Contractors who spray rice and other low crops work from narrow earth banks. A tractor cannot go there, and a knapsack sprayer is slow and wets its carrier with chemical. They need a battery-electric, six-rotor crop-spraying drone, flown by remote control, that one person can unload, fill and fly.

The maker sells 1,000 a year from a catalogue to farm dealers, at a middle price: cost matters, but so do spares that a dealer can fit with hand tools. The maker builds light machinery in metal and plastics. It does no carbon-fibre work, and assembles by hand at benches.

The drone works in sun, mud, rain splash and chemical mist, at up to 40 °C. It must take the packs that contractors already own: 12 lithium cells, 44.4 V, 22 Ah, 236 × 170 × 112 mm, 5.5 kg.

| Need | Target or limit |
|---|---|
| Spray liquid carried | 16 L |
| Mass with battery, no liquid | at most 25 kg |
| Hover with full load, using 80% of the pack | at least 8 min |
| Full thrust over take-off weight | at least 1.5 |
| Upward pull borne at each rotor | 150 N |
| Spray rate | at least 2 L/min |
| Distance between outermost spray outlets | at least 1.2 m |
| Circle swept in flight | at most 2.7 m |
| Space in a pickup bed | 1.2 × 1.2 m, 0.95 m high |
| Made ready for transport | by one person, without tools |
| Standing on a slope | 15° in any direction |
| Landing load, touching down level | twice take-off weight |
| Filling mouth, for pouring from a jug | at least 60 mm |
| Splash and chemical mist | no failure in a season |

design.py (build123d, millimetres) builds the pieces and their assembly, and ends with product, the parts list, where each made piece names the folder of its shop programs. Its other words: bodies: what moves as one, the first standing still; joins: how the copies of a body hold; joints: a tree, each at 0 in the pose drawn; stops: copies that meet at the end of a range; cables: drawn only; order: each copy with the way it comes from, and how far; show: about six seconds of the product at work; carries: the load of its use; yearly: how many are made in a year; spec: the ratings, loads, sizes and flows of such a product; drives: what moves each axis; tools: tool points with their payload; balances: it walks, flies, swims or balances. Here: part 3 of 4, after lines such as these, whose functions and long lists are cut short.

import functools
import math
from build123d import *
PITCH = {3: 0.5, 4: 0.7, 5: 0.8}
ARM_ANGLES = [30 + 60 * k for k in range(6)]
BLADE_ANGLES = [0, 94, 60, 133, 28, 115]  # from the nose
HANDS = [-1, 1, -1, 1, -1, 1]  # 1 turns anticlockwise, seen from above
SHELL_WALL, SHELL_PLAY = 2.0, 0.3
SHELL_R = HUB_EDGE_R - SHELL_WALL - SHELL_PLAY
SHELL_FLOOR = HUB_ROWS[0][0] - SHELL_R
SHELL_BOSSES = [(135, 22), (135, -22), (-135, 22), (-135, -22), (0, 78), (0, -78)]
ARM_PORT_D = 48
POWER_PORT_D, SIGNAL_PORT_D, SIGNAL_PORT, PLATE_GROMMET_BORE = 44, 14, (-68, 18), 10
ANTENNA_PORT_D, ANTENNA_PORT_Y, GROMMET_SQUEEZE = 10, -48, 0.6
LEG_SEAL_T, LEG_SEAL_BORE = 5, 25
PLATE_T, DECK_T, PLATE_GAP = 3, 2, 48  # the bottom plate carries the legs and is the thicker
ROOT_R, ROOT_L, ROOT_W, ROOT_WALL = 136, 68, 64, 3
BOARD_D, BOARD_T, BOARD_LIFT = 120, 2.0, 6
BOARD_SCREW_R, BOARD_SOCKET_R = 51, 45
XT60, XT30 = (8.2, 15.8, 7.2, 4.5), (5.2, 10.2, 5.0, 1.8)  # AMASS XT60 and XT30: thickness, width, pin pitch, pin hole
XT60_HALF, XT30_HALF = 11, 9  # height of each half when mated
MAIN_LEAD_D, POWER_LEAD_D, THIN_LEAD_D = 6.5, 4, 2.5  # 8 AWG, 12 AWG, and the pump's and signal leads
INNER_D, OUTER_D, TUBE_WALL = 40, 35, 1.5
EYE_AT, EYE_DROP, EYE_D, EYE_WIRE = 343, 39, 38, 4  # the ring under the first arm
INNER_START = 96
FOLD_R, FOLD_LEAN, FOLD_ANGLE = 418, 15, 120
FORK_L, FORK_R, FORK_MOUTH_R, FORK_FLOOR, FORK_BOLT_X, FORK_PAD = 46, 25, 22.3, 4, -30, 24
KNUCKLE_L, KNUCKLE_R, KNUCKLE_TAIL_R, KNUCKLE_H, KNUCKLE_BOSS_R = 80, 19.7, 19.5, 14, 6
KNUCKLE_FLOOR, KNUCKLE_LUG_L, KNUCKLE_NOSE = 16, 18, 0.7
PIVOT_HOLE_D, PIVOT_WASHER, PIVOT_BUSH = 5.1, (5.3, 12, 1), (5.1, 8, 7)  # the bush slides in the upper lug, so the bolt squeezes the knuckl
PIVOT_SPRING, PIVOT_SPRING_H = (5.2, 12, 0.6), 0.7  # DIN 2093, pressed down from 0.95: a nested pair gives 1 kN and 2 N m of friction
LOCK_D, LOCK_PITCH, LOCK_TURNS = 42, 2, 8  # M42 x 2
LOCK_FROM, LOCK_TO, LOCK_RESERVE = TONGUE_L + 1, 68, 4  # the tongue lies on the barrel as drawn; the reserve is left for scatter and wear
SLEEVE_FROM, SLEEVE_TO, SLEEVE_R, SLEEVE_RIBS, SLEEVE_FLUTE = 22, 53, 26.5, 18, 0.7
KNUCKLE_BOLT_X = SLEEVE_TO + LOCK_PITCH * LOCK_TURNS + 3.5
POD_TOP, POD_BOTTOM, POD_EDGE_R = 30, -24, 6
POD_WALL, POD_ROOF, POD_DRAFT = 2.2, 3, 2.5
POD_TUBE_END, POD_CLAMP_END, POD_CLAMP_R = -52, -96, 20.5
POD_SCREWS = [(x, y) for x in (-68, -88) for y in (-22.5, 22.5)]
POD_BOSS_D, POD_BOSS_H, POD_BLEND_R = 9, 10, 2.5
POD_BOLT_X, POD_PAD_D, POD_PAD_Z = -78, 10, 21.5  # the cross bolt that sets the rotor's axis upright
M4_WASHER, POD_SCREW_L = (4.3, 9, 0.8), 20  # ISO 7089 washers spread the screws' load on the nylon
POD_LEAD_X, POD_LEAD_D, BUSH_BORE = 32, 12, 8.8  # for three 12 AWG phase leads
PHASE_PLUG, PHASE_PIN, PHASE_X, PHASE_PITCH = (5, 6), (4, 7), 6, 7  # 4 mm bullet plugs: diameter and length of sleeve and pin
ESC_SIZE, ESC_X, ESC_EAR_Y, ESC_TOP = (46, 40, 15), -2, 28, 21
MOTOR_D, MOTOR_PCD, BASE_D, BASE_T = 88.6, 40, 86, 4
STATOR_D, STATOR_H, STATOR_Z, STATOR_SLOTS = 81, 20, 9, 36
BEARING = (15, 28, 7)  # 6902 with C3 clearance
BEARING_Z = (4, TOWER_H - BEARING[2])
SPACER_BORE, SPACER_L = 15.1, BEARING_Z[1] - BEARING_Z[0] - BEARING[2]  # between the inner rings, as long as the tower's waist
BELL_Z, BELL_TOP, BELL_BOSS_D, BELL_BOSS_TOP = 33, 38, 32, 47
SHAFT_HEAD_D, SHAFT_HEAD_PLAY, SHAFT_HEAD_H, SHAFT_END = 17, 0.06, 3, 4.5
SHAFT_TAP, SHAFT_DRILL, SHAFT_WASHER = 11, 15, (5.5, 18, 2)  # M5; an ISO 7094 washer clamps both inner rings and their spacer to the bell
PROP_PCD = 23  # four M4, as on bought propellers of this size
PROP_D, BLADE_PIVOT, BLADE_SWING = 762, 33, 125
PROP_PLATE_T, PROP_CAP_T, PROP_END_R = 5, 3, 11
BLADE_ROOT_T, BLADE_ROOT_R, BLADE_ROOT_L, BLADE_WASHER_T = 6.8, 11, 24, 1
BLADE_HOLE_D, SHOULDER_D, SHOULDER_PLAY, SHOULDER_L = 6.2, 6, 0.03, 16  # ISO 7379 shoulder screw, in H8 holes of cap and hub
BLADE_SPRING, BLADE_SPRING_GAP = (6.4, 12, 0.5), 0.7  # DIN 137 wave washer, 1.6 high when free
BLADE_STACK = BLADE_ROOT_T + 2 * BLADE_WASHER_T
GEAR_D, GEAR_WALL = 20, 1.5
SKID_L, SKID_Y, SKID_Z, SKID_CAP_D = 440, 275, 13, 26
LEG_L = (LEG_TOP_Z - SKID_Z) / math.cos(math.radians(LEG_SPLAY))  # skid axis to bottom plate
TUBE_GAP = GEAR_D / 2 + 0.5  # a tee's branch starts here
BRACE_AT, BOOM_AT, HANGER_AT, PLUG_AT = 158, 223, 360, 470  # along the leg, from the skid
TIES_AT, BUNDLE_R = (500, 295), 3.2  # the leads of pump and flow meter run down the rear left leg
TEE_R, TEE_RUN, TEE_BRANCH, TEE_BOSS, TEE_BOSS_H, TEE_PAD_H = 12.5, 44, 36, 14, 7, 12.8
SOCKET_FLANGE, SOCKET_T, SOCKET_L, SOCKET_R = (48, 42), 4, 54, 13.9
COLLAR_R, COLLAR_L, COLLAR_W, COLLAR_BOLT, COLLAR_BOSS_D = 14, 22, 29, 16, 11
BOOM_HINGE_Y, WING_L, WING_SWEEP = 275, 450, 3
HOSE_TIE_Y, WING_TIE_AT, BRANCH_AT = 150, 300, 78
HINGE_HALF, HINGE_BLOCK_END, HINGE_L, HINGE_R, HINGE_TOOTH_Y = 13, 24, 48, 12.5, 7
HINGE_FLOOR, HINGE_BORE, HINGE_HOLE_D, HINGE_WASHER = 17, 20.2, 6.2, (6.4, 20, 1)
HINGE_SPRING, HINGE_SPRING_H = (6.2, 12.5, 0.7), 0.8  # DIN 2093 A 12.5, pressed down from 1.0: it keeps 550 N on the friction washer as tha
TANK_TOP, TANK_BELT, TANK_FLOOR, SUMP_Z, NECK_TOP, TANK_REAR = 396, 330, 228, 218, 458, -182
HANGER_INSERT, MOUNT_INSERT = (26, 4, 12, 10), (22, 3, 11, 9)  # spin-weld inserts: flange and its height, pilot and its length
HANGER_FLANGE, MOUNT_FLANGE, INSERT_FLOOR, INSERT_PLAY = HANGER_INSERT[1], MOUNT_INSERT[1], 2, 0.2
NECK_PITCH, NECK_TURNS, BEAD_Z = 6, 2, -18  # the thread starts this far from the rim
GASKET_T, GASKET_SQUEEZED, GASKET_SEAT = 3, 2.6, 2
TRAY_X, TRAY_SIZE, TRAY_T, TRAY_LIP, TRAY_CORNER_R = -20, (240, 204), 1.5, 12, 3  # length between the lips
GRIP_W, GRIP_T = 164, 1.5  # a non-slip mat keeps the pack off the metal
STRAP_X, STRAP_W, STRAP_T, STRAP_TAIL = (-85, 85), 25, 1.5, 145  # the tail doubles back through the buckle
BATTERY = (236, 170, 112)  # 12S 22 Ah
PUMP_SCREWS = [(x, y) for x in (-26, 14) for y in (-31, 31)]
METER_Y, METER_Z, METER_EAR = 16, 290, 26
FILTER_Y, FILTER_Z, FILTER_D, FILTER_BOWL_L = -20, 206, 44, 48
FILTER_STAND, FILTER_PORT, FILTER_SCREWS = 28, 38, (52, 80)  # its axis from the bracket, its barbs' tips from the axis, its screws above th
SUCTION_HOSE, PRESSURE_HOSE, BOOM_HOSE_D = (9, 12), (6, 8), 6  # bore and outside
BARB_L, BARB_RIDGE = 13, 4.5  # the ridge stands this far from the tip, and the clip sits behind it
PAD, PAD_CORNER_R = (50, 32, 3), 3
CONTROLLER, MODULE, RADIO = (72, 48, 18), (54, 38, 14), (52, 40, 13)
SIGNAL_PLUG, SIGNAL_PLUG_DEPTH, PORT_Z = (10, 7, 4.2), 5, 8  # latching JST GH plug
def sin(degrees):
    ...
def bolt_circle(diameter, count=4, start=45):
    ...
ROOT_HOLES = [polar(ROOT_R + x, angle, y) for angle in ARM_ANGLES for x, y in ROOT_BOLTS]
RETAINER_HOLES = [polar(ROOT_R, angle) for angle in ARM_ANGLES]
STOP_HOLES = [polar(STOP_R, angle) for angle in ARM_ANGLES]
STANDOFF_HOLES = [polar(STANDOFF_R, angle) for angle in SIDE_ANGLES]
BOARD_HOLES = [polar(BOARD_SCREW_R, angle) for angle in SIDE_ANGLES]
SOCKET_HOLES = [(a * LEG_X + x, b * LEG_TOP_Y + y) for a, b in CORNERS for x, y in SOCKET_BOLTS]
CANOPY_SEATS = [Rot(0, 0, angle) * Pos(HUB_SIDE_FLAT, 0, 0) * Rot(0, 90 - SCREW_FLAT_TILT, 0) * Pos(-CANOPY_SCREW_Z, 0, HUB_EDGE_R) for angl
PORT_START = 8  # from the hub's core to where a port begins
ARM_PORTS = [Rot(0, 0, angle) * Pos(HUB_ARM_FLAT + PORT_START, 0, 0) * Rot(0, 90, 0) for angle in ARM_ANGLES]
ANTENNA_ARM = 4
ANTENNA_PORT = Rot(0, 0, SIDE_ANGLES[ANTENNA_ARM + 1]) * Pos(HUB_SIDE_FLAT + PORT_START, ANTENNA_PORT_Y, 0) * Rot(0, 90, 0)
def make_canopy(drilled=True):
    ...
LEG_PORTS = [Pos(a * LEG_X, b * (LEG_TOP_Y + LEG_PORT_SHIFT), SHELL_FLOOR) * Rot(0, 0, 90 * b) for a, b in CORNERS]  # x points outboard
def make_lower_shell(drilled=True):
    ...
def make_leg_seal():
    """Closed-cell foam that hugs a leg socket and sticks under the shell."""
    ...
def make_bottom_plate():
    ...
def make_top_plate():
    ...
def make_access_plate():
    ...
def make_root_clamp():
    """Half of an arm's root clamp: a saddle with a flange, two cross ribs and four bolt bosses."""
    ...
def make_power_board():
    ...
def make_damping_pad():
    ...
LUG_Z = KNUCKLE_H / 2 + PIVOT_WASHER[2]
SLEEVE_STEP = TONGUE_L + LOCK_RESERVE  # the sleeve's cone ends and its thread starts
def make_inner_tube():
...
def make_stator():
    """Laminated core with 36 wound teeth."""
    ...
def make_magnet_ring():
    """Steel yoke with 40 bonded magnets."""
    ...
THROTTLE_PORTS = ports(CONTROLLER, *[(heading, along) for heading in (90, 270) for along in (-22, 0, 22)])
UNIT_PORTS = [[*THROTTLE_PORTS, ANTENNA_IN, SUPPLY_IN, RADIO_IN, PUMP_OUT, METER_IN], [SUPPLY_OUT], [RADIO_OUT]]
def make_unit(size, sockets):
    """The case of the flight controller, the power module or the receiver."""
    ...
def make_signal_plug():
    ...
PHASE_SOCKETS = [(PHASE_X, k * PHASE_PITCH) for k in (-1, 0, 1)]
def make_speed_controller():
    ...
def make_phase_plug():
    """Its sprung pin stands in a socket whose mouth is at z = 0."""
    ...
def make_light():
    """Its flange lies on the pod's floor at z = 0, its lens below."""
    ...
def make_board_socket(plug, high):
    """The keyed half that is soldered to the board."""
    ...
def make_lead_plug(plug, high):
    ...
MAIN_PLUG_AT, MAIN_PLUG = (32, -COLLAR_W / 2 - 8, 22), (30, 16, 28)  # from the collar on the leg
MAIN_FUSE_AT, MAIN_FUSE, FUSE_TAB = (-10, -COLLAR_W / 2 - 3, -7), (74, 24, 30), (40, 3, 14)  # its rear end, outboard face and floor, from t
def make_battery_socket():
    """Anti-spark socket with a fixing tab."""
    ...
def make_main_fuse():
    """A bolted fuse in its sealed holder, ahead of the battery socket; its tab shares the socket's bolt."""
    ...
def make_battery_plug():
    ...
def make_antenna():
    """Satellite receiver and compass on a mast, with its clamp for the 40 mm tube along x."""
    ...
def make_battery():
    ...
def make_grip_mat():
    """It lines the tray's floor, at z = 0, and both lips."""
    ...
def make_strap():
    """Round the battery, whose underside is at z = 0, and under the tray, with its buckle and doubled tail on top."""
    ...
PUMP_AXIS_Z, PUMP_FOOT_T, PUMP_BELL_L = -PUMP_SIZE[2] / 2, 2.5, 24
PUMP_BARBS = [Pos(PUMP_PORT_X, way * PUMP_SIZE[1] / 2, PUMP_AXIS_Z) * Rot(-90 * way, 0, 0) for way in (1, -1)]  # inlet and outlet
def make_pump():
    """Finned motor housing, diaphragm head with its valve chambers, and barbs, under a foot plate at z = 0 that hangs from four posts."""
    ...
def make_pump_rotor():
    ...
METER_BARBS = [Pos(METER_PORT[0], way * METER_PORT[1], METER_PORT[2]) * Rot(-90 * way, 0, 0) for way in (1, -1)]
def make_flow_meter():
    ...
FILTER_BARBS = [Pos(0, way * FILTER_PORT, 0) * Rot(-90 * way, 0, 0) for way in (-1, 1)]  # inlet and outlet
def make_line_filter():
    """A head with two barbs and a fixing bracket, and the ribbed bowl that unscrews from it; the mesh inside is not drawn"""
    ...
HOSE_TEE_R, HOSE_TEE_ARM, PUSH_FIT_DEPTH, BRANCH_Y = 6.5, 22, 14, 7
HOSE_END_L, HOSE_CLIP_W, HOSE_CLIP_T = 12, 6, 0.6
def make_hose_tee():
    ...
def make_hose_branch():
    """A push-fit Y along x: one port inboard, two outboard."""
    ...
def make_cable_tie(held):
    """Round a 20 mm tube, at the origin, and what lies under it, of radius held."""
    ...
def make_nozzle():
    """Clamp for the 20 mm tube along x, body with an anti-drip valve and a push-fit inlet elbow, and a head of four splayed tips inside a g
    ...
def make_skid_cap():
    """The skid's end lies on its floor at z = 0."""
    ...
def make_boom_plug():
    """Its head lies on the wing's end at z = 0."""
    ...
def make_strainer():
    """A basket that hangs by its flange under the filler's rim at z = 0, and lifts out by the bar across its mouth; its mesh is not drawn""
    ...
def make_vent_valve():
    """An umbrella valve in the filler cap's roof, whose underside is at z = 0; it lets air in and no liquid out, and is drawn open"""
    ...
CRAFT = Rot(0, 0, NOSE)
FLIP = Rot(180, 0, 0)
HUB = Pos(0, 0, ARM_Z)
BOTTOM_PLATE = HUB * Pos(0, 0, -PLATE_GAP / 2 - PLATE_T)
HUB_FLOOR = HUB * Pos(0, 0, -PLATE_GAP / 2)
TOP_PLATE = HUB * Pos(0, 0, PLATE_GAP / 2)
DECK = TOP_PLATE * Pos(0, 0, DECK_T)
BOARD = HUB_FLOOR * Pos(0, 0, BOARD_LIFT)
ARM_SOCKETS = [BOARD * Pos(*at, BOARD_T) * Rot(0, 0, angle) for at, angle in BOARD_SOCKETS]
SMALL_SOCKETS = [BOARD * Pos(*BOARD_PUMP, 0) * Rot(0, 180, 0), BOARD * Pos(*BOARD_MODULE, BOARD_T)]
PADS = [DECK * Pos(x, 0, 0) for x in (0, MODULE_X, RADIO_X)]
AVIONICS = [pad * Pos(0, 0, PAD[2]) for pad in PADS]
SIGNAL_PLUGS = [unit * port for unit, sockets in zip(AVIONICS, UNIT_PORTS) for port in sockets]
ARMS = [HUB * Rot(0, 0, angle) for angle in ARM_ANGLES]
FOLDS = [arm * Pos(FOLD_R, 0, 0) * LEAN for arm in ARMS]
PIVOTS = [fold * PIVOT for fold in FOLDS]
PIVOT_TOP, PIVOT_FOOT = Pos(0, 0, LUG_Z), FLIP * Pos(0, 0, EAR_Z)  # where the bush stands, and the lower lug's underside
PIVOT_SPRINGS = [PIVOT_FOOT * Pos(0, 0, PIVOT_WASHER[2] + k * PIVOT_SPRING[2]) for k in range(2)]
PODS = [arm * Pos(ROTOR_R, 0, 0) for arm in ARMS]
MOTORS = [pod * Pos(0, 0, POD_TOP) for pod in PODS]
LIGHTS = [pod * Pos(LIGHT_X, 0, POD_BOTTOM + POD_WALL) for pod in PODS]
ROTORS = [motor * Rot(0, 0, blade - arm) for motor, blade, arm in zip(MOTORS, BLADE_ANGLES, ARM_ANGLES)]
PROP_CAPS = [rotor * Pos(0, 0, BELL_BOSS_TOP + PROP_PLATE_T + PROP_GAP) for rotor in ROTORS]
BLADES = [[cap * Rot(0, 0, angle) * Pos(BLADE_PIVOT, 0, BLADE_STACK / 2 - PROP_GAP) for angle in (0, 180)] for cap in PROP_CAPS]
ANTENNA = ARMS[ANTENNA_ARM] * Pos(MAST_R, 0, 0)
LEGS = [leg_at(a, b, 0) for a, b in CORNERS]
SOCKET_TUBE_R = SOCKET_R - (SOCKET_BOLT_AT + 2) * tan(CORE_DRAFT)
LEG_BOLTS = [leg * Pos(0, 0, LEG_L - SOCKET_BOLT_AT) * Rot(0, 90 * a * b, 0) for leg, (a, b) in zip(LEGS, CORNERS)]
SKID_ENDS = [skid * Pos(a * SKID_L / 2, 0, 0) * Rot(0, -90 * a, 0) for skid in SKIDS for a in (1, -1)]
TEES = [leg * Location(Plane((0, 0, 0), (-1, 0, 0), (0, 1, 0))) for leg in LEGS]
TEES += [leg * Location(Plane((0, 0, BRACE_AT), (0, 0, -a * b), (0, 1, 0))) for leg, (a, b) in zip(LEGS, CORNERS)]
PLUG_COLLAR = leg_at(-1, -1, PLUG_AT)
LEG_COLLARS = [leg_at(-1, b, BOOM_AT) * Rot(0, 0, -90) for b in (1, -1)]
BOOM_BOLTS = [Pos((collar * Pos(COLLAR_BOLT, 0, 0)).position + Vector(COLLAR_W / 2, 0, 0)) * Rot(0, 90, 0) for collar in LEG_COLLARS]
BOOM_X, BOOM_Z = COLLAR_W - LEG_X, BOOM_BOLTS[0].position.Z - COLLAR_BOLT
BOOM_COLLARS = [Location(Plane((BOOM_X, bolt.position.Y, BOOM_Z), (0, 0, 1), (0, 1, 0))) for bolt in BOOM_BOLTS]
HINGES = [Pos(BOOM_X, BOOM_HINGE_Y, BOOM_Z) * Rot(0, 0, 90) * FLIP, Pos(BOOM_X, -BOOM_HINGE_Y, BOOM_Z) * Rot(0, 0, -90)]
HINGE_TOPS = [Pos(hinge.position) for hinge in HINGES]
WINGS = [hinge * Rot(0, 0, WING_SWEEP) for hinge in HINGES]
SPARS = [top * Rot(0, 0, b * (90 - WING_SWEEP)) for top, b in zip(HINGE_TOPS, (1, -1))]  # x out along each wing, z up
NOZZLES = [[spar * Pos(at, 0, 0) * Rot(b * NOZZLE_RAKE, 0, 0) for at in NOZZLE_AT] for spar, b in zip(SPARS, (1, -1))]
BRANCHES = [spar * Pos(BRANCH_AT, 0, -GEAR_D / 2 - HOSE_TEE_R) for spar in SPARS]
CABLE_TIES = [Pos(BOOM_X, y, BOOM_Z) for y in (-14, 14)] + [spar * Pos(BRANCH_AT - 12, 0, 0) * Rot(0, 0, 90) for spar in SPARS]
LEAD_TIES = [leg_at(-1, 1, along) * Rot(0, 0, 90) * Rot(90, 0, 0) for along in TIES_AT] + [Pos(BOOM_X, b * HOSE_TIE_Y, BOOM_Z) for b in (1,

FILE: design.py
LEAD_TIES += [spar * Pos(WING_TIE_AT, 0, 0) * Rot(-90 * b, 0, 0) * Rot(0, 0, 90) for spar, b in zip(SPARS, (1, -1))]
HOSE_TEE = Pos(BOOM_X, 0, BOOM_Z - GEAR_D / 2 - HOSE_TEE_R)
METER = Pos(TANK_REAR - MOUNT_FLANGE, METER_Y, METER_Z) * Rot(0, -90, 0) * Rot(0, 0, 90)  # the liquid rises through it
FILTER = Pos(TANK_REAR - MOUNT_FLANGE - FILTER_STAND, FILTER_Y, FILTER_Z)
SUCTION_BARBS = [OUTLET * Pos(0, 0, OUTLET_TIP), *[FILTER * tip for tip in FILTER_BARBS], PUMP * PUMP_BARBS[0]]  # on the tip, z into the hose
PRESSURE_BARBS = [PUMP * PUMP_BARBS[1], *[METER * tip for tip in METER_BARBS]]
TRAY_TOP = Pos(TRAY_X, 0, TANK_TOP + MOUNT_FLANGE + TRAY_T)
PACK = TRAY_TOP * Pos(0, 0, GRIP_T)
SPLIT_GROMMET, SPLIT_WALL = Pos(0, 0, SHELL_R - SHELL_WALL - 0.4 - PORT_START), 2 * SHELL_WALL + SHELL_PLAY + 0.4  # a grommet's groove holds both shells
ANTENNA_LEAD_D = 3


def spots(places, points, z=0.0, turn=Location()):
    """Each point, at height z, in each of the places."""
    return [place * Pos(x, y, z) * turn for place in places for x, y in points]


def moved(places, *shifts):
    return [place * shift for place in places for shift in shifts]


def fit(piece, places):
    return [CRAFT * place * piece for place in places]


if __name__ == "__main__":
    nut3, nut4, nut5, nut6 = (make_lock_nut(d) for d in (3, 4, 5, 6))
    on_barb, clip_on_barb = Pos(0, 0, -HOSE_END_L), Pos(0, 0, -BARB_RIDGE - 1 - HOSE_CLIP_W)
    assembly = Compound(children=[
        *fit(make_bottom_plate(), [BOTTOM_PLATE]),  # Bottom plate
        *fit(make_top_plate(), [TOP_PLATE]),  # Top plate
        *fit(make_access_plate(), [TOP_PLATE]),  # Access plate
        *fit(make_canopy(), [HUB]),  # Canopy
        *fit(make_lower_shell(), [HUB]),  # Lower shell
        *fit(make_insert(), [HUB * seat * Pos(0, 0, -SHELL_WALL) for seat in CANOPY_SEATS]),  # Shell insert
        *fit(make_button_screw(3, 6), [HUB * seat for seat in CANOPY_SEATS]),  # Canopy screw
        *fit(make_tapping_screw(), spots([HUB_FLOOR], SHELL_BOSSES)),  # Shell screw
        *fit(make_grommet(INNER_D - GROMMET_SQUEEZE, ARM_PORT_D + GROMMET_SQUEEZE, SPLIT_WALL), [HUB * port * SPLIT_GROMMET for port in ARM_PORTS]),  # Arm grommet
        *fit(make_grommet(ANTENNA_LEAD_D, ANTENNA_PORT_D + GROMMET_SQUEEZE, SPLIT_WALL), [HUB * ANTENNA_PORT * SPLIT_GROMMET]),  # Antenna grommet
        *fit(make_sealing_grommet(POWER_PORT_D, POWER_LEADS), spots([HUB], [(0, 0)], SHELL_FLOOR + SHELL_WALL, FLIP)),  # Power grommet
        *fit(make_sealing_grommet(SIGNAL_PORT_D, SIGNAL_LEADS), spots([HUB], [SIGNAL_PORT], SHELL_FLOOR + SHELL_WALL, FLIP)),  # Signal grommet
        *fit(make_grommet(PLATE_GROMMET_BORE, SIGNAL_PORT_D + GROMMET_SQUEEZE, PLATE_T), spots([BOTTOM_PLATE], [SIGNAL_PORT])),  # Plate grommet
        *fit(make_leg_seal(), [HUB * port * Pos(0, 0, -LEG_SEAL_T) for port in LEG_PORTS]),  # Leg seal
        *fit(make_root_clamp(), moved(ARMS, Pos(ROOT_R, 0, 0) * FLIP, Pos(ROOT_R, 0, 0))),  # Root clamp
        *fit(make_cap_screw(4, 60), spots([DECK], ROOT_HOLES)),  # Root bolt
        *fit(make_press_nut(), spots([BOTTOM_PLATE], ROOT_HOLES, 0, FLIP)),  # Root nut
        *fit(make_insert(), spots([TOP_PLATE], RETAINER_HOLES)),  # Clamp insert
        *fit(make_button_screw(3, 10), spots([DECK], RETAINER_HOLES)),  # Retaining screw
        *fit(make_button_screw(3, 12), spots([BOTTOM_PLATE], STOP_HOLES, 0, FLIP)),  # Stop screw
        *fit(nut3, spots([HUB_FLOOR], STOP_HOLES)),  # Stop nut
        *fit(make_standoff(PLATE_GAP), spots([HUB_FLOOR], STANDOFF_HOLES)),  # Standoff
        *fit(make_button_screw(3, 10), spots([BOTTOM_PLATE], STANDOFF_HOLES, 0, FLIP) + spots([DECK], STANDOFF_HOLES)),  # Standoff screw
        *fit(make_power_board(), [BOARD]),  # Power board
        *fit(make_board_post(), spots([HUB_FLOOR], BOARD_HOLES)),  # Board post
        *fit(nut3, spots([BOTTOM_PLATE], BOARD_HOLES, 0, FLIP)),  # Post nut
        *fit(make_button_screw(3, 6), spots([BOARD], BOARD_HOLES, BOARD_T)),  # Board screw
        *fit(make_board_socket(XT60, XT60_HALF), ARM_SOCKETS),  # Arm socket
        *fit(make_lead_plug(XT60, XT60_HALF), moved(ARM_SOCKETS, Pos(0, 0, XT60_HALF))),  # Arm plug
        *fit(make_board_socket(XT30, XT30_HALF), SMALL_SOCKETS),  # Small socket
        *fit(make_lead_plug(XT30, XT30_HALF), moved(SMALL_SOCKETS, Pos(0, 0, XT30_HALF))),  # Small plug

        *fit(make_damping_pad(), PADS),  # Damping pad
        *fit(make_unit(CONTROLLER, UNIT_PORTS[0]), AVIONICS[:1]),  # Flight controller
        *fit(make_unit(MODULE, UNIT_PORTS[1]), AVIONICS[1:2]),  # Power module
        *fit(make_unit(RADIO, UNIT_PORTS[2]), AVIONICS[2:]),  # Radio receiver
        *fit(make_signal_plug(), SIGNAL_PLUGS),  # Signal plug
        *fit(make_antenna(), [ANTENNA]),  # Satellite antenna
        *fit(make_inner_tube(), moved(ARMS, Pos(INNER_START, 0, 0))),  # Inner tube
        *fit(make_arm_ring(), [ARMS[0] * Pos(EYE_AT, 0, 0)]),  # Arm ring
        *fit(make_fold_fork(), FOLDS),  # Fold fork
        *fit(make_cap_screw(4, 55), moved(FOLDS, Pos(FORK_BOLT_X, 0, FORK_PAD + 0.03))),  # Fork bolt
        *fit(nut4, moved(FOLDS, Pos(FORK_BOLT_X, 0, -FORK_PAD - 0.03) * FLIP)),  # Fork nut
        *fit(make_cap_screw(5, 40), moved(PIVOTS, PIVOT_TOP * Pos(0, 0, PIVOT_BUSH[2]))),  # Pivot bolt
        *fit(make_ring(*PIVOT_BUSH), moved(PIVOTS, PIVOT_TOP)),  # Pivot bush
        *fit(make_ring(*PIVOT_WASHER), moved(PIVOTS, PIVOT_FOOT)),  # Lug washer
        *fit(make_disc_spring(*PIVOT_SPRING, PIVOT_SPRING_H), moved(PIVOTS, *PIVOT_SPRINGS)),  # Pivot spring
        *fit(nut5, moved(PIVOTS, PIVOT_SPRINGS[1] * Pos(0, 0, PIVOT_SPRING_H))),  # Pivot nut
        *fit(make_ring(*PIVOT_WASHER), moved(PIVOTS, Pos(0, 0, -LUG_Z), Pos(0, 0, KNUCKLE_H / 2))),  # Pivot washer
        *fit(make_fold_knuckle(), FOLDS),  # Fold knuckle
        *fit(make_lock_sleeve(), FOLDS),  # Lock sleeve
        *fit(make_outer_tube(), moved(FOLDS, Pos(KNUCKLE_FLOOR, 0, 0))),  # Outer tube
        *fit(make_cap_screw(4, 45), moved(FOLDS, Pos(KNUCKLE_BOLT_X, 0, KNUCKLE_TAIL_R))),  # Knuckle bolt
        *fit(nut4, moved(FOLDS, Pos(KNUCKLE_BOLT_X, 0, -KNUCKLE_TAIL_R) * FLIP * Rot(0, 0, 30))),  # Knuckle nut
        *fit(make_pod_top(), PODS),  # Pod top
        *fit(make_pod_bottom(), moved(PODS, FLIP)),  # Pod bottom
        *fit(make_washer_screw(POD_SCREW_L), spots(PODS, POD_SCREWS, -POD_BOSS_H, FLIP)),  # Pod screw
        *fit(make_ring(*M4_WASHER), moved(PODS, Pos(POD_BOLT_X, 0, -POD_PAD_Z) * FLIP)),  # Pod washer
        *fit(make_cap_screw(4, 50), moved(PODS, Pos(POD_BOLT_X, 0, POD_PAD_Z))),  # Pod bolt
        *fit(nut4, moved(PODS, Pos(POD_BOLT_X, 0, -POD_PAD_Z - M4_WASHER[2]) * FLIP)),  # Pod nut
        *fit(make_speed_controller(), moved(PODS, Pos(ESC_X, 0, ESC_TOP))),  # Speed controller
        *fit(make_button_screw(3, 8), spots(PODS, ESC_POSTS, ESC_TOP - 2, FLIP)),  # Controller screw
        *fit(make_phase_plug(), spots(moved(PODS, Pos(ESC_X, 0, ESC_TOP)), PHASE_SOCKETS, -ESC_SIZE[2])),  # Phase plug
        *fit(make_heat_pad(), moved(PODS, Pos(0, 0, ESC_TOP))),  # Heat pad
        *fit(make_lead_bush(), moved(MOTORS, Pos(POD_LEAD_X, 0, -POD_ROOF))),  # Lead bush
        *fit(make_light(), [LIGHTS[k] for k in (0, 2, 4)]),  # Green light
        *fit(make_light(), [LIGHTS[k] for k in (1, 3, 5)]),  # Red light
        *fit(make_motor_base(), MOTORS),  # Motor base
        *fit(make_cap_screw(4, 10), spots(MOTORS, bolt_circle(MOTOR_PCD), -POD_ROOF, FLIP)),  # Motor screw
        *fit(make_stator(), MOTORS),  # Stator
        *fit(make_ring(19.6, BEARING[1], BEARING[2]), moved(MOTORS, *[Pos(0, 0, z) for z in BEARING_Z])),  # Bearing outer ring
        *fit(make_ring(BEARING[0], 19.2, BEARING[2]), moved(ROTORS, *[Pos(0, 0, z) for z in BEARING_Z])),  # Bearing inner ring
        *fit(make_motor_shaft(), ROTORS),  # Motor shaft
        *fit(make_bearing_spacer(), moved(ROTORS, Pos(0, 0, BEARING_Z[1] - SPACER_L))),  # Bearing spacer
        *fit(make_ring(*SHAFT_WASHER), moved(ROTORS, Pos(0, 0, BEARING_Z[0]) * FLIP)),  # Shaft washer
        *fit(make_button_screw(5, 10), moved(ROTORS, Pos(0, 0, BEARING_Z[0] - SHAFT_WASHER[2]) * FLIP)),  # Shaft screw
        *fit(make_motor_bell(), ROTORS),  # Motor bell
        *fit(make_magnet_ring(), ROTORS),  # Magnet ring
        *fit(make_prop_hub(), moved(ROTORS, Pos(0, 0, BELL_BOSS_TOP))),  # Prop hub
        *fit(make_prop_cap(), PROP_CAPS),  # Prop cap
        *fit(make_cap_screw(4, 25), spots(PROP_CAPS, bolt_circle(PROP_PCD), PROP_CAP_T)),  # Prop screw
        *fit(make_shoulder_screw(), spots(PROP_CAPS, BLADE_PIVOTS, PROP_CAP_T)),  # Blade screw
        *fit(nut5, spots(ROTORS, BLADE_PIVOTS, BELL_BOSS_TOP, FLIP)),  # Blade nut
        *fit(make_ring(BLADE_HOLE_D, 20, BLADE_WASHER_T), moved(sum(BLADES, []), Pos(0, 0, -BLADE_STACK / 2), Pos(0, 0, BLADE_ROOT_T / 2))),  # Blade washer
        *fit(make_ring(*BLADE_SPRING), moved(sum(BLADES, []), Pos(0, 0, BLADE_STACK / 2))),  # Blade spring
        *fit(make_blade_ccw(), sum(BLADES[1::2], [])),  # Blade CCW
        *fit(make_blade_cw(), sum(BLADES[0::2], [])),  # Blade CW
        *fit(make_leg_socket(), moved(LEGS, Pos(0, 0, LEG_L))),  # Leg socket
        *fit(make_cap_screw(4, 16), spots([BOTTOM_PLATE], SOCKET_HOLES, -SOCKET_T, FLIP)),  # Socket bolt
        *fit(nut4, spots([HUB_FLOOR], SOCKET_HOLES)),  # Socket nut
        *fit(make_leg(), moved(LEGS, Pos(0, 0, TUBE_GAP) * Rot(0, 0, 180) * Rot(0, -90, 0))),  # Leg
        *fit(make_cap_screw(4, 35), moved(LEG_BOLTS, Pos(0, 0, SOCKET_TUBE_R))),  # Leg bolt
        *fit(nut4, moved(LEG_BOLTS, Pos(0, 0, -SOCKET_TUBE_R) * FLIP)),  # Leg nut
        *fit(make_skid(), [leg_at(0, b, 0) * Pos(-SKID_L / 2, 0, 0) * Rot(90, 0, 0) for b in (1, -1)]),  # Skid
        *fit(make_skid_cap(), SKID_ENDS),  # Skid cap
        *fit(make_side_brace(), [leg_at(0, b, BRACE_AT) * Pos(-BRACE_L / 2, 0, 0) for b in (1, -1)]),  # Side brace
        *fit(make_tee_half(), moved(TEES, Location(), Rot(0, 180, 0))),  # Tee half
        *fit(make_cap_screw(3, 20), spots(TEES, TEE_BOLTS, TEE_BOSS_H)),  # Tee bolt
        *fit(nut3, spots(TEES, TEE_BOLTS, -TEE_BOSS_H, FLIP)),  # Tee nut
        *fit(make_cap_screw(3, 30), moved(TEES, Pos(0, 0, TEE_PAD_H))),  # Tee pin bolt
        *fit(nut3, moved(TEES, Pos(0, 0, -TEE_PAD_H) * FLIP)),  # Tee pin nut
        *fit(make_tube_collar(), HANGERS + LEG_COLLARS + BOOM_COLLARS + [PLUG_COLLAR]),  # Tube collar
        *fit(make_tank(), [Location()]),  # Tank
        *fit(make_tank_insert(5, HANGER_INSERT), HANGER_SEATS),  # Hanger insert
        *fit(make_cap_screw(5, 40), moved(HANGER_SEATS, Pos(0, 0, HANGER_FLANGE + COLLAR_W))),  # Hanger bolt
        *fit(make_tank_insert(4, MOUNT_INSERT), MOUNT_SEATS),  # Mount insert
        *fit(make_button_screw(4, 10), moved(TRAY_SEATS, Pos(0, 0, MOUNT_FLANGE + TRAY_T)) + moved(METER_SEATS + FILTER_SEATS, Pos(0, 0, MOUNT_FLANGE + PUMP_FOOT_T))),  # Mount screw
        *fit(make_button_screw(4, 25), spots([PUMP], PUMP_SCREWS, -PUMP_FOOT_T, FLIP)),  # Pump screw
        *fit(make_filler_cap(), [FILLER]),  # Filler cap
        *fit(make_filler_gasket(), [FILLER * Pos(0, 0, GASKET_SQUEEZED - GASKET_T)]),  # Filler gasket
        *fit(make_vent_valve(), [FILLER * Pos(0, 0, GASKET_SQUEEZED)]),  # Vent valve
        *fit(make_strainer(), [FILLER]),  # Strainer
        *fit(make_outlet_cap(), [OUTLET]),  # Outlet cap
        *fit(make_outlet_gasket(), [OUTLET * Pos(0, 0, GASKET_SQUEEZED - GASKET_T)]),  # Outlet gasket
        *fit(make_pump(), [PUMP]),  # Pump
        *fit(make_pump_rotor(), [PUMP]),  # Pump rotor
        *fit(make_flow_meter(), [METER]),  # Flow meter
        *fit(make_line_filter(), [FILTER]),  # Line filter
        *fit(make_battery_tray(), [TRAY_TOP * Pos(0, 0, -TRAY_T)]),  # Battery tray
        *fit(make_grip_mat(), [TRAY_TOP]),  # Grip mat
        *fit(make_battery(), [PACK]),  # Battery
        *fit(make_strap(), [PACK * Pos(x, 0, 0) for x in STRAP_X]),  # Battery strap
        *fit(make_battery_socket(), [PLUG_COLLAR]),  # Battery socket
        *fit(make_battery_plug(), [PLUG_COLLAR * Pos(*MAIN_PLUG_AT)]),  # Battery plug
        *fit(make_main_fuse(), [PLUG_COLLAR]),  # Main fuse
        *fit(make_cap_screw(5, 45), [PLUG_COLLAR * Pos(COLLAR_BOLT, COLLAR_W / 2, 0) * Rot(-90, 0, 0)]),  # Seat bolt
        *fit(nut5, [PLUG_COLLAR * Pos(COLLAR_BOLT, MAIN_FUSE_AT[1] - FUSE_TAB[1], 0) * Rot(90, 0, 0)]),  # Seat nut
        *fit(make_boom_centre(), [Pos(BOOM_X, -BOOM_L / 2, BOOM_Z) * Rot(0, 0, 90)]),  # Boom centre
        *fit(make_cap_screw(5, 65), moved(BOOM_BOLTS, Pos(0, 0, -COLLAR_W) * FLIP)),  # Boom bolt
        *fit(nut5, moved(BOOM_BOLTS, Pos(0, 0, COLLAR_W))),  # Boom nut
        *fit(make_boom_knuckle(), moved(HINGES, Rot(0, 180, 0)) + WINGS),  # Boom knuckle
        *fit(make_ring(*HINGE_WASHER), moved(HINGE_TOPS, Pos(0, 0, -HINGE_WASHER[2] / 2))),  # Friction washer
        *fit(make_cap_screw(6, 35), moved(HINGE_TOPS, Pos(0, 0, HINGE_HALF))),  # Wing bolt
        *fit(make_disc_spring(*HINGE_SPRING, HINGE_SPRING_H), moved(HINGE_TOPS, Pos(0, 0, -HINGE_HALF) * FLIP)),  # Wing spring
        *fit(nut6, moved(HINGE_TOPS, Pos(0, 0, -HINGE_HALF - HINGE_SPRING_H) * FLIP)),  # Wing nut
        *fit(make_boom_wing(), moved(WINGS, Pos(HINGE_FLOOR, 0, 0))),  # Boom wing
        *fit(make_boom_plug(), moved(WINGS, Pos(WING_L, 0, 0) * Rot(0, 90, 0))),  # Boom plug
        *fit(make_nozzle(), sum(NOZZLES, [])),  # Nozzle
        *fit(make_hose_tee(), [HOSE_TEE]),  # Hose tee
        *fit(make_hose_branch(), BRANCHES),  # Hose branch
        *fit(make_ring(*SUCTION_HOSE, HOSE_END_L), moved(SUCTION_BARBS, on_barb)),  # Suction hose end
        *fit(make_ring(SUCTION_HOSE[1] - 0.2, SUCTION_HOSE[1] + 2 * HOSE_CLIP_T, HOSE_CLIP_W), moved(SUCTION_BARBS, clip_on_barb)),  # Suction clip
        *fit(make_ring(*PRESSURE_HOSE, HOSE_END_L), moved(PRESSURE_BARBS, on_barb)),  # Pressure hose end
        *fit(make_ring(PRESSURE_HOSE[1] - 0.2, PRESSURE_HOSE[1] + 2 * HOSE_CLIP_T, HOSE_CLIP_W), moved(PRESSURE_BARBS, clip_on_barb)),  # Pressure clip
        *fit(make_cable_tie(HOSE_TEE_R), CABLE_TIES),  # Cable tie
        *fit(make_cable_tie(BUNDLE_R), LEAD_TIES),  # Lead tie
    ])

# ---------------------------------------------------------------- the product

NYLON, BLACK_METAL, ANODISED, HOSE = "#1c1c1e plastic", "#26282c paint", "#202224 anodised", "#8d7466 plastic"


def made(name, material, finish, **more):
    return {name: {"folder": name.lower().replace(" ", "_"), "material": material, "finish": finish, **more}}


def bought(name, what, **more):
    return {name: {"bought": what, **more}}


def thread(male, d, start, end, pitch=None):
    return {"male": male, "d": d, "pitch": pitch or PITCH[d], "from": list(start), "to": list(end)}


def tapped(d, points, z0, z1):
    return [thread(False, d, (x, y, z0), (x, y, z1)) for x, y in points]


def point(place, at=(0, 0, 0)):
    return [round(v, 3) for v in (CRAFT * place * Pos(*at)).position]


def way(place, along=(0, 0, 1)):
    return [round(v, 5) for v in ((CRAFT * place * Pos(*along)).position - (CRAFT * place).position).normalized()]


def of(name, k=0, each=1):
    """The copies of a piece that belong to the k-th arm, leg or other repeat."""
    return [f"{name}-{k * each + n + 1}" for n in range(each)]


def one(name, k=0):
    return f"{name}-{k + 1}"


SIX = range(6)
HOME = Location()
TUBE, PLATE, FILLED = "aluminium 6061-T6", "aluminium 6061-T6", "PA6-GF30"

pieces = {
    **made("Bottom plate", PLATE, ANODISED), **made("Top plate", PLATE, ANODISED), **made("Access plate", PLATE, ANODISED), **made("Battery tray", "aluminium 5052-H32", ANODISED),
    **made("Canopy", "ASA", "#8e2433 paint"), **made("Lower shell", "ASA", "#2a272e plastic"),
    **made("Root clamp", FILLED, NYLON), **made("Power board", "FR4", "black"), **made("Damping pad", "foam", "dark grey foam"), **made("Leg seal", "foam", "black foam"),
    **made("Inner tube", TUBE, ANODISED), **made("Outer tube", TUBE, ANODISED), **made("Fold fork", "aluminium A380", BLACK_METAL),
    **made("Fold knuckle", "aluminium A380", BLACK_METAL, threads=[thread(True, LOCK_D, (LOCK_FROM, 0, 0), (LOCK_TO, 0, 0), LOCK_PITCH)]),
    **made("Lock sleeve", "aluminium 6061-T6", ANODISED, threads=[thread(False, LOCK_D, (SLEEVE_STEP, 0, 0), (SLEEVE_TO, 0, 0), LOCK_PITCH)]),
    **made("Pod top", "aluminium A380", BLACK_METAL, threads=tapped(4, POD_SCREWS, 0, POD_BOSS_H) + tapped(3, ESC_POSTS, ESC_TOP, POD_TOP)),
    **made("Pod bottom", FILLED, NYLON),
    **made("Motor base", "aluminium 6061-T6", ANODISED, threads=tapped(4, bolt_circle(MOTOR_PCD), 0, STATOR_Z)),
    **made("Motor bell", "aluminium 6061-T6", ANODISED, threads=tapped(4, bolt_circle(PROP_PCD), BELL_BOSS_TOP, BELL_Z)),
    **made("Motor shaft", "stainless steel 303", "stainless steel", threads=tapped(5, [(0, 0)], SHAFT_END, SHAFT_END + SHAFT_TAP)),
    **made("Bearing spacer", "aluminium 6061-T6", "aluminium"),
    **made("Prop hub", "aluminium 7075-T6", ANODISED),
    **made("Prop cap", "aluminium 6061-T6", ANODISED),
    **made("Blade CCW", FILLED, "#2b2c30 plastic"), **made("Blade CW", FILLED, "#2b2c30 plastic"),
    **made("Leg socket", FILLED, NYLON), **made("Leg", TUBE, ANODISED), **made("Skid", TUBE, ANODISED), **made("Side brace", TUBE, ANODISED),
    **made("Tee half", FILLED, NYLON), **made("Tube collar", FILLED, NYLON),
    **made("Boom centre", TUBE, ANODISED), **made("Boom wing", TUBE, ANODISED), **made("Boom knuckle", "aluminium 6061-T6", ANODISED),
    **made("Tank", "HDPE", "#d9b455 plastic"), **made("Filler cap", "PP", "#c9a646 plastic"), **made("Outlet cap", "PP", "#c9a646 plastic"),
    **made("Filler gasket", "silicone", "white rubber"), **made("Outlet gasket", "silicone", "white rubber"),
}
PATCHED = ["Motor screw", "Shaft screw", "Prop screw", "Controller screw", "Standoff screw", "Retaining screw", "Root bolt", "Hanger bolt", "Mount screw", "Pump screw", "Board screw", "Canopy screw"]  # no lock nut holds these
for standard, names in {
    "ISO4762 M3x20": ["Tee bolt"], "ISO4762 M3x30": ["Tee pin bolt"], "ISO4762 M4x10": ["Motor screw"], "ISO4762 M4x16": ["Socket bolt"], "ISO4762 M4x25": ["Prop screw"],
    "ISO4762 M4x35": ["Leg bolt"], "ISO4762 M4x45": ["Knuckle bolt"], "ISO4762 M4x50": ["Pod bolt"], "ISO4762 M4x55": ["Fork bolt"], "ISO4762 M4x60": ["Root bolt"],
    "ISO4762 M5x40": ["Hanger bolt", "Pivot bolt"], "ISO4762 M5x45": ["Seat bolt"], "ISO4762 M5x65": ["Boom bolt"], "ISO4762 M6x35": ["Wing bolt"],
    "ISO7380 M3x6": ["Board screw", "Canopy screw"], "ISO7380 M3x8": ["Controller screw"], "ISO7380 M3x10": ["Retaining screw", "Standoff screw"],
    "ISO7380 M3x12": ["Stop screw"], "ISO7380 M4x10": ["Mount screw"], "ISO7380 M4x25": ["Pump screw"], "ISO7380 M5x10": ["Shaft screw"],
    "TAPPING 2.9x13": ["Shell screw"], "INSERT M3x4": ["Shell insert", "Clamp insert"], "CLINCH M4": ["Root nut"],
    "ISO10511 M3": ["Stop nut", "Post nut", "Tee nut", "Tee pin nut"], "ISO10511 M4": ["Fork nut", "Knuckle nut", "Pod nut", "Socket nut", "Leg nut"],
    "ISO7040 M5": ["Pivot nut", "Blade nut", "Seat nut", "Boom nut"], "ISO7040 M6": ["Wing nut"], "ISO7089 M4": ["Pod washer"], "DIN137 M6": ["Blade spring"],
    "BEARING 6902": ["Bearing outer ring", "Bearing inner ring"],  # sealed both sides; balls and seals are not drawn
}.items():
    pieces.update({name: {"bought": standard + " stainless" * standard.startswith(("ISO", "DIN", "TAPPING")) + " with locking patch" * (name in PATCHED)} for name in names})
MOTOR_SET = "frameless outrunner motor 8120, 36N40P, 100 rpm/V, 48 V, 2.6 N m continuous in the propeller's wash, 1940 W peak"
PUMP_SET = "brushless motor with diaphragm pump head and controller, 48 V 60 W, 5 L/min, 3.5 bar, IP67"
pieces.update({
    **bought("Stator", MOTOR_SET, material="copper", finish="copper", grams=300),
    **bought("Magnet ring", MOTOR_SET, material="steel", finish="blackened steel", grams=155),
    **bought("Pod screw", f"socket cap screw M4x{POD_SCREW_L} with captive washer and locking patch", material="stainless steel 304", finish="stainless steel",
             threads=[thread(True, 4, (0, 0, -1), (0, 0, M4_WASHER[2] - POD_SCREW_L))]),
    **bought("Shaft washer", "extra large washer ISO 7094 5.5x18x2", material="stainless steel 304", finish="stainless steel"),
    **bought("Blade screw", "shoulder screw ISO 7379 6x16 M5", material="steel", finish="blackened steel", threads=[thread(True, 5, (0, 0, -SHOULDER_L), (0, 0, -SHOULDER_L - 9.5))]),
    **bought("Blade washer", "PTFE-faced steel thrust washer 6.2x20x1", material="steel", finish="dark grey plastic"),
    **bought("Pivot washer", "bronze thrust washer 5.3x12x1", material="phosphor bronze", finish="bronze"),
    **bought("Pivot bush", "spacer bush 5.1x8x7", material="stainless steel 304", finish="stainless steel"),
    **bought("Lug washer", "plain washer 5.3x12x1", material="stainless steel 304", finish="stainless steel"),
    **bought("Pivot spring", "disc spring DIN 2093 12x5.2x0.6, free height 0.95", material="stainless spring steel 301", finish="stainless steel"),
    **bought("Wing spring", "disc spring DIN 2093 12.5x6.2x0.7, free height 1.0", material="stainless spring steel 301", finish="stainless steel"),
    **bought("Arm ring", "band clamp 40 with a 30 mm eye", material="PA6", finish="black plastic"),
    **bought("Friction washer", "nylon washer 6.4x20x1", material="PA6", finish="white plastic"),
    **bought("Heat pad", "self-adhesive thermal gap pad 22x1, 3 W/mK", material="silicone", finish="grey rubber"),
    **bought("Lead bush", "flanged rubber cable bush 9x12", material="silicone", finish="black rubber"),
    **bought("Phase plug", "insulated bullet plug 4 mm, 50 A", material="brass", finish="black plastic", grams=1.5),
    **bought("Speed controller", "potted field-oriented speed controller 12S 48 V 80 A", material="aluminium", finish=ANODISED, grams=85),
    **bought("Green light", "sealed LED navigation light, green, 5 V 0.5 W", material="PC", finish="#6fe06a plastic", grams=4),
    **bought("Red light", "sealed LED navigation light, red, 5 V 0.5 W", material="PC", finish="#e0524a plastic", grams=4),
    **bought("Arm grommet", "rubber grommet 40x48", material="rubber EPDM", finish="black rubber"),
    **bought("Antenna grommet", "split rubber grommet 3x10", material="rubber EPDM", finish="black rubber"),
    **bought("Power grommet", "blind rubber grommet 44, pierced for two 6.5 and two 2.5 mm leads", material="rubber EPDM", finish="black rubber"),
    **bought("Signal grommet", "blind rubber grommet 14, pierced for two 2.5 mm leads", material="rubber EPDM", finish="black rubber"),
    **bought("Plate grommet", "rubber grommet 10x14", material="rubber EPDM", finish="black rubber"),
    **bought("Standoff", "hexagon standoff M3x48, female", material="aluminium", finish="aluminium", threads=tapped(3, [(0, 0)], 0, PLATE_GAP)),
    **bought("Board post", "hexagon spacer M3x6, male-female", material="brass", finish="brass",
             threads=tapped(3, [(0, 0)], BOARD_LIFT, 1) + [thread(True, 3, (0, 0, 0), (0, 0, -8))]),
    **bought("Arm socket", "XT60 board socket, 30 A, 60 A peak", material="PA6", finish="#e8b917 plastic", grams=4),
    **bought("Arm plug", "XT60 lead plug, 30 A, 60 A peak", material="PA6", finish="#e8b917 plastic", grams=4),
    **bought("Small socket", "XT30 board socket 15 A", material="PA6", finish="#e8b917 plastic", grams=1),
    **bought("Small plug", "XT30 lead plug 15 A", material="PA6", finish="#e8b917 plastic", grams=1),
    **bought("Battery socket", "anti-spark battery socket with fixing tab, 150 A, 280 A peak", material="PA6", finish="black plastic", grams=25),
    **bought("Battery plug", "anti-spark battery plug, 150 A, 280 A peak", material="PA6", finish="black plastic", grams=20),
    **bought("Main fuse", "MEGA fuse 250 A, 58 V, in a sealed holder with fixing tab", material="PA6", finish="black plastic", grams=70),
    **bought("Flight controller", "flight controller with gyros, accelerometers and barometer, 5 V 3 W", material="aluminium", finish="dark grey paint", grams=90),
    **bought("Power module", "power module 48 V to 5 V 4 A, with battery monitor", material="aluminium", finish=ANODISED, grams=45),
    **bought("Radio receiver", "radio receiver 2.4 GHz with telemetry, 5 V 1 W", material="ABS", finish="black plastic", grams=25),
    **bought("Satellite antenna", "GNSS receiver and compass, 5 V 0.5 W, on a mast with a 40 mm tube clamp", material="ABS", finish="#3a3034 plastic", grams=85),
    **bought("Battery", "lithium polymer battery 12S 44.4 V 22 Ah 25C with protection board and thermistor", material="ABS", finish="#23243a plastic", grams=5500),
    **bought("Grip mat", "self-adhesive non-slip rubber mat 1.5, cut to 164x261", material="rubber EPDM", finish="black rubber"),
    **bought("Battery strap", "non-slip hook-and-loop cinch strap 25x750 with buckle", material="fabric", finish="black fabric", grams=25),
    **bought("Pump", PUMP_SET, material="PA6", finish="#5e2c36 plastic", grams=320),
    **bought("Pump rotor", PUMP_SET, material="steel", finish="#5a2630 paint", grams=70),
    **bought("Flow meter", "turbine flow meter 0.3 to 6 L/min, 5 V", material="acetal (POM)", finish="black plastic", grams=40),
    **bought("Hose tee", "push-fit tee 6-8-6", material="PBT-GF30", finish="black plastic", grams=12),
    **bought("Hose branch", "push-fit Y 6-6-6", material="PBT-GF30", finish="black plastic", grams=10),
    **bought("Line filter", "suction line filter with bowl, bracket and 9 mm barbs, 80 mesh", material="PP", finish="#6b4540 plastic", grams=60),
    **bought("Suction hose end", "soft hose 9x12", material="TPU", finish=HOSE),  # the stretch of each hose that lies on a barb; the rest is among the cables
    **bought("Pressure hose end", "soft hose 6x8", material="TPU", finish=HOSE),
    **bought("Suction clip", "spring band hose clip 12", material="stainless steel 304", finish="stainless steel"),  # both clips are drawn without their ears
    **bought("Pressure clip", "spring band hose clip 8", material="stainless steel 304", finish="stainless steel"),
    **bought("Cable tie", "cable tie 4x150", material="PA6", finish="black plastic", flexible=True),
    **bought("Lead tie", "cable tie 4x150", material="PA6", finish="black plastic", flexible=True),
    **bought("Nozzle", "four-tip cone nozzle head with 20 mm tube clamp, anti-drip valve, push-fit elbow 6 and guard ring, 0.6 L/min at 3 bar", material="acetal (POM)", finish="#24242a plastic", grams=95),
    **bought("Skid cap", "rubber tube cap 20", material="rubber EPDM", finish="black rubber"),
    **bought("Boom plug", "rubber tube plug 20", material="rubber EPDM", finish="black rubber"),
    **bought("Signal plug", "latching JST GH lead plug, 4 ways, 1 A", material="PA6", finish="white plastic", grams=0.3),
    **bought("Strainer", "filler strainer 73 with flange and lifting bar, 50 mesh", material="PP", finish="white plastic", grams=20),
    **bought("Vent valve", "umbrella vent valve 6", material="silicone", finish="black rubber"),
    **bought("Hanger insert", "HDPE spin-weld tank fitting 26 with a blind brass M5 thread", material="HDPE", finish="#d9b455 plastic", grams=6,
             threads=tapped(5, [(0, 0)], HANGER_FLANGE, INSERT_FLOOR - HANGER_INSERT[3])),
    **bought("Mount insert", "HDPE spin-weld tank fitting 22 with a blind brass M4 thread", material="HDPE", finish="#d9b455 plastic", grams=4,
             threads=tapped(4, [(0, 0)], MOUNT_FLANGE, INSERT_FLOOR - MOUNT_INSERT[3])),
})


def light(k):
    return one("Red light" if k % 2 else "Green light", k // 2)


def blades(k):
    return of("Blade CCW" if HANDS[k] > 0 else "Blade CW", k // 2, 2)


bodies = {"frame": ["Bottom plate-1"], "pump rotor": ["Pump rotor-1"], "filler cap": ["Filler cap-1", "Filler gasket-1", "Vent valve-1"], "outlet cap": ["Outlet cap-1", "Outlet gasket-1", "Suction hose end-1", "Suction clip-1"]}
joins, joints, stops, drives = [], [], [], []
LOCK_OPEN = 360 * LOCK_TURNS


def rotor_to(k, angle):
    """The rotor joint's value at which the blades lie at this angle to their arm."""
    return (HANDS[k] * (ARM_ANGLES[k] + angle - BLADE_ANGLES[k])) % 180

for k in SIX:
    n, arm, rotor = k + 1, f"arm {k + 1}", f"rotor {k + 1}"
    bodies[arm] = [one(name, k) for name in ("Fold knuckle", "Outer tube", "Knuckle bolt", "Knuckle nut", "Pod top", "Pod bottom", "Pod bolt", "Pod washer", "Pod nut")]
    bodies[arm] += [one(name, k) for name in ("Speed controller", "Heat pad", "Lead bush", "Motor base", "Stator")]
    bodies[arm] += [light(k), *of("Pod screw", k, 4), *of("Phase plug", k, 3), *of("Controller screw", k, 2), *of("Motor screw", k, 4), *of("Bearing outer ring", k, 2)]
    bodies[f"sleeve {n}"] = of("Lock sleeve", k)
    bodies[rotor] = [one(name, k) for name in ("Motor bell", "Motor shaft", "Bearing spacer", "Shaft washer", "Shaft screw", "Magnet ring", "Prop hub", "Prop cap")]
    bodies[rotor] += [*of("Bearing inner ring", k, 2), *of("Prop screw", k, 4), *of("Blade screw", k, 2), *of("Blade nut", k, 2), *of("Blade washer", k, 4), *of("Blade spring", k, 2)]
    joins += [[one("Outer tube", k), one(half, k), "clamp"] for half in ("Pod top", "Pod bottom")]  # the root clamps squeeze the inner tube likewise, through the plates
    joins += [[one(a, k), one(b, k), how] for a, b, how in (("Fold fork", "Inner tube", "glue"), ("Fold knuckle", "Outer tube", "glue"), ("Stator", "Motor base", "glue"),
              ("Magnet ring", "Motor bell", "glue"), ("Motor shaft", "Motor bell", "press"), ("Lead bush", "Pod top", "press"), ("Heat pad", "Speed controller", "glue"))]
    joins += [[one("Arm plug", k), one("Arm socket", k), "press"]]  # all power plugs hold by their contacts' springs and pull out by hand
    joins += [[nut, "Bottom plate-1", "press"] for nut in of("Root nut", k, 4)] + [[one("Clamp insert", k), of("Root clamp", k, 2)[1], "press"]]
    joins += [[ring, one("Motor base", k), "press"] for ring in of("Bearing outer ring", k, 2)]
    joins += [[plug, one("Speed controller", k), "press"] for plug in of("Phase plug", k, 3)]
    joins += [[light(k), one("Pod bottom", k), "glue"], [one("Arm socket", k), "Power board-1", "solder"], [one("Shell insert", k), "Lower shell-1", "press"]]  # knurled inserts go in hot
    joints += [
        {"name": f"fold {n}", "type": "hinge", "on": "frame", "moves": arm, "at": point(PIVOTS[k]), "axis": way(PIVOTS[k], (0, 0, -1)), "range": [0, FOLD_ANGLE],
         "after": {f"lock {n}": LOCK_OPEN, rotor: rotor_to(k, 0), f"rotor {(k - 1) % 6 + 1}": rotor_to((k - 1) % 6, 90)},
         "holds_by": [of("Pivot washer", k, 2)[0], one("Fold knuckle", k)]},  # the sprung pivot holds an unlocked arm at any angle; the sleeve locks the straight one
        {"name": f"lock {n}", "type": "screw", "on": arm, "moves": f"sleeve {n}", "at": point(FOLDS[k]), "axis": way(FOLDS[k], (1, 0, 0)), "pitch": LOCK_PITCH, "range": [0, LOCK_OPEN],
         "holds_by": [one("Lock sleeve", k), one("Fold fork", k)]},
        {"name": rotor, "type": "hinge", "on": arm, "moves": rotor, "at": point(MOTORS[k]), "axis": [0, 0, HANDS[k]]},
    ]
    stops += [{"joint": f"fold {n}", "at": end, "between": [one("Fold knuckle", k), one("Fold fork", k)]} for end in (0, FOLD_ANGLE)]
    stops += [{"joint": f"lock {n}", "at": end, "between": [one("Lock sleeve", k), one(other, k)]} for end, other in ((0, "Fold fork"), (LOCK_OPEN, "Knuckle bolt"))]
    drives.append({"joint": rotor, "by": [one("Stator", k), one("Magnet ring", k)], "rated": 2.6, "peak": 3.9, "speed": 3730 * 6, "brake": False})
    for side, blade, place, washer in zip("ab", blades(k), BLADES[k], of("Blade washer", k, 4)[1::2]):
        name = f"blade {n}{side}"
        bodies[name] = [blade]
        joints.append({"name": name, "type": "hinge", "on": rotor, "moves": name, "at": point(place), "axis": [0, 0, 1], "range": [-BLADE_SWING, BLADE_SWING], "holds_by": [washer, blade]})
        stops += [{"joint": name, "at": end, "between": [blade, one("Prop hub", k)]} for end in (-BLADE_SWING, BLADE_SWING)]

for k, wing in enumerate(("left wing", "right wing")):
    fixed, moving = one("Boom knuckle", k), one("Boom knuckle", k + 2)
    bodies[wing] = [moving, one("Boom wing", k), one("Boom plug", k), one("Hose branch", k), one("Cable tie", k + 2), one("Lead tie", k + 4), *of("Nozzle", k, 2)]
    joins += [[fixed, "Boom centre-1", "glue"], [moving, one("Boom wing", k), "glue"], *[[nozzle, one("Boom wing", k), "clamp"] for nozzle in of("Nozzle", k, 2)]]
    joins += [[one("Tube collar", 4 + k), one("Leg", 1 + k), "clamp"], [one("Tube collar", 6 + k), "Boom centre-1", "clamp"]]
    joins += [[cap, one("Skid", k), "press"] for cap in of("Skid cap", k, 2)] + [[one("Boom plug", k), one("Boom wing", k), "press"]]
    joins += [[one("Cable tie", k), other, "tie"] for other in ("Boom centre-1", "Hose tee-1")]
    joins += [[one("Battery strap", k), "Battery-1", "tie"], [one("Lead tie", k), "Leg-2", "tie"], [one("Lead tie", k + 2), "Boom centre-1", "tie"]]  # the straps shut by hook and loop
    joins += [[one("Cable tie", k + 2), one(other, k), "tie"] for other in ("Boom wing", "Hose branch")] + [[one("Lead tie", k + 4), one("Boom wing", k), "tie"]]
    joins += [[one("Small socket", k), "Power board-1", "solder"], [one("Small plug", k), one("Small socket", k), "press"]]
    joints.append({"name": wing, "type": "hinge", "on": "frame", "moves": wing, "at": point(HINGES[k]), "axis": way(HINGES[k], (0, 0, -1)), "range": [0, 90 + WING_SWEEP],
                   "holds_by": [one("Friction washer", k), moving]})
    stops += [{"joint": wing, "at": end, "between": [moving, fixed]} for end in (0, 90 + WING_SWEEP)]

for k in range(4):
    joins += [[one("Tube collar", k), one("Leg", k), "clamp"], ["Tank-1", one("Hanger insert", k), "weld"], [one("Leg", k), one("Leg socket", k), "glue"]]
    joins += [[one("Leg seal", k), "Lower shell-1", "glue"]]  # self-adhesive
    joins += [[half, one("Leg", k), "clamp"] for half in of("Tee half", k, 2) + of("Tee half", k + 4, 2)]  # the same bolts squeeze skid and side brace
joins += [["Tank-1", insert, "weld"] for insert in of("Mount insert", 0, len(MOUNT_SEATS))]  # spin welds, polyethylene to polyethylene, as on the hanger inserts
BARBED = {"Suction": (SUCTION_BARBS, ["Outlet cap-1", "Line filter-1", "Line filter-1", "Pump-1"]), "Pressure": (PRESSURE_BARBS, ["Pump-1", "Flow meter-1", "Flow meter-1"])}
for kind, (_, owners) in BARBED.items():
    for k, owner in enumerate(owners):
        joins += [[one(f"{kind} hose end", k), owner, "press"], [one(f"{kind} clip", k), one(f"{kind} hose end", k), "clamp"]]
UNITS = ["Flight controller-1", "Power module-1", "Radio receiver-1"]
for k, (unit, plate) in enumerate(zip(UNITS, ("Access plate-1", "Top plate-1", "Top plate-1"))):
    joins += [[one("Damping pad", k), plate, "glue"], [unit, one("Damping pad", k), "glue"]]  # by double-sided tape
joins += [[one("Signal plug", k), unit, "press"] for k, unit in enumerate(unit for unit, sockets in zip(UNITS, UNIT_PORTS) for _ in sockets)]  # they latch
joins += [["Tube collar-9", "Leg-3", "clamp"], ["Battery plug-1", "Battery socket-1", "press"], ["Satellite antenna-1", one("Inner tube", ANTENNA_ARM), "clamp"]]
joins += [["Grip mat-1", "Battery tray-1", "glue"], ["Arm ring-1", "Inner tube-1", "clamp"], ["Strainer-1", "Tank-1", "rests"], *[[f"{end} gasket-1", f"{end} cap-1", "press"] for end in ("Filler", "Outlet")]]

joints += [
    {"name": "pump", "type": "hinge", "on": "frame", "moves": "pump rotor", "at": point(PUMP, (-50, 0, PUMP_AXIS_Z)), "axis": way(PUMP, (1, 0, 0))},
    *[{"name": cap, "type": "screw", "on": "frame", "moves": cap, "at": point(rim), "axis": way(rim), "pitch": NECK_PITCH, "range": [0, 1260], "comes_out": True}
      for cap, rim in (("filler cap", FILLER), ("outlet cap", OUTLET))],
]
drives.append({"joint": "pump", "by": ["Pump-1", "Pump rotor-1"], "rated": 0.15, "peak": 0.19, "speed": 3000 * 6, "brake": False})


def lead(d, finish, *points):
    """A cable through points, each given as body, place, position and heading."""
    return {"d": d, "finish": finish, "through": [[body, point(place, at), way(place, heading)] for body, place, at, heading in points]}


X, Y, Z, BACK, RIGHT, DROP = (1, 0, 0), (0, 1, 0), (0, 0, 1), (-1, 0, 0), (0, -1, 0), (0, 0, -1)
RED, BLACK, GREY = "#b3231c rubber", "black rubber", "#55575c rubber"
POLES_OF = ((1, RED), (-1, BLACK))
UNIT_Z = PAD[2] + PORT_Z  # height of the avionics' sockets over the deck


def plugged(unit, port, heading=X, across=0):
    """A lead's end at the back of its signal plug."""
    return "frame", AVIONICS[unit] * port, (SIGNAL_PLUG[0] - SIGNAL_PLUG_DEPTH, across, 0), heading


# Supply rails
#   44.4 V, battery: 110 A in hover, 246 A peak; anti-spark plug (the only hard stop), two 8 AWG leads to the power board
#           a 250 A fuse at the battery socket guards this rail, as a pack may lack its own protection board
#   44.4 V, six XT60 sockets: 18 A each in hover, 41 A peak; two 12 AWG leads through each arm to its 80 A speed controller,
#           three plugged 12 AWG phase leads from there to the stator (24 A in hover; no brake, no encoder), a 5 V 0.1 A lead to the navigation light
#   44.4 V, XT30 behind a 5 A fuse: pump, 1.4 A
#   44.4 V, XT30 behind a 2 A fuse: power module, which gives 5 V 4 A to the flight controller
#   5 V, flight controller: radio receiver, three thin leads; satellite antenna and flow meter, one multi-core lead each; throttle leads to six speed controllers and the pump
cables = []
COIL_FROM, COIL_R, COIL_PITCH, COIL_TURNS = INNER_START + 29, 13, 70, 3  # the coil in each inner tube has 110 mm to spare; the fold takes about 70


def coil(root, start):
    """A lead's loose coil inside an inner tube, from the angle start."""
    return [("frame", root * Rot(start + turn, 0, 0), (COIL_FROM + COIL_PITCH * turn / 360, COIL_R, 0), (COIL_PITCH, 0, 2 * math.pi * COIL_R))
            for turn in range(0, 360 * COIL_TURNS + 1, 90)]


for k in SIX:
    arm, pod, fold, root = f"arm {k + 1}", PODS[k], FOLDS[k], ARMS[k]
    esc_rear, esc_z, plug_z = ESC_X - ESC_SIZE[0] / 2, ESC_TOP - ESC_SIZE[2] / 2, ESC_TOP - ESC_SIZE[2] - PHASE_PLUG[1]
    for s, colour in POLES_OF:
        cables.append(lead(POWER_LEAD_D, colour, ("frame", ARM_SOCKETS[k], (0, s * XT60[2] / 2, 2 * XT60_HALF), Z), ("frame", root, (BOARD_SOCKET_R + 14, s * 4, 20), X),
                           ("frame", root, (INNER_START, s * 8, 2 - 6 * s), X), *coil(root, 90 - 90 * s), ("frame", fold, (-38, s * 6, 0), X), (arm, fold, (60, s * 6, 0), X),
                           (arm, pod, (POD_TUBE_END - 8, s * 6, 0), X), (arm, pod, (esc_rear, s * 8, esc_z - 3), X)))
    deck, side = PLATE_GAP / 2 + DECK_T, round(sin(2 * ARM_ANGLES[k]))
    cables.append(lead(THIN_LEAD_D, GREY, plugged(0, THROTTLE_PORTS[k]), ("frame", root, (66, 11 * side, deck + UNIT_Z), (1, -0.7 * side, 0)), ("frame", root, (78, 3 * side, deck - 1), DROP),
                       ("frame", root, (94, 4, 10), X), *coil(root, 90), ("frame", fold, (-38, 7, 8), X), (arm, fold, (60, 7, 8), X), (arm, fold, (110, 7, 8), X),
                       (arm, pod, (POD_BOLT_X - 12, 7, 7), X), (arm, pod, (POD_TUBE_END - 8, 7, 7), X), (arm, pod, (esc_rear, 0, esc_z), X)))
    for (x, y), (dx, dy) in zip(PHASE_SOCKETS, bolt_circle(BUSH_BORE - POWER_LEAD_D, 3, -120)):
        start, end = ESC_X + x, POD_LEAD_X + dx
        cables.append(lead(POWER_LEAD_D, BLACK, (arm, pod, (start, y, plug_z), DROP), (arm, pod, ((start + end) / 2, 0.8 * y, plug_z - (end - start) / 2), X),
                           (arm, pod, (end, 0.6 * y, plug_z), Z), (arm, pod, (end, dy, ESC_TOP), Z), (arm, MOTORS[k], (end, dy, STATOR_Z - 3), Z)))
    for s, colour in POLES_OF:
        cables.append(lead(1.2, colour, (arm, pod, (esc_rear + 5, s, ESC_TOP - ESC_SIZE[2]), DROP), (arm, LIGHTS[k], (0, s, 4), DROP)))

BATTERY_TOP = PACK.position.Z + BATTERY[2]
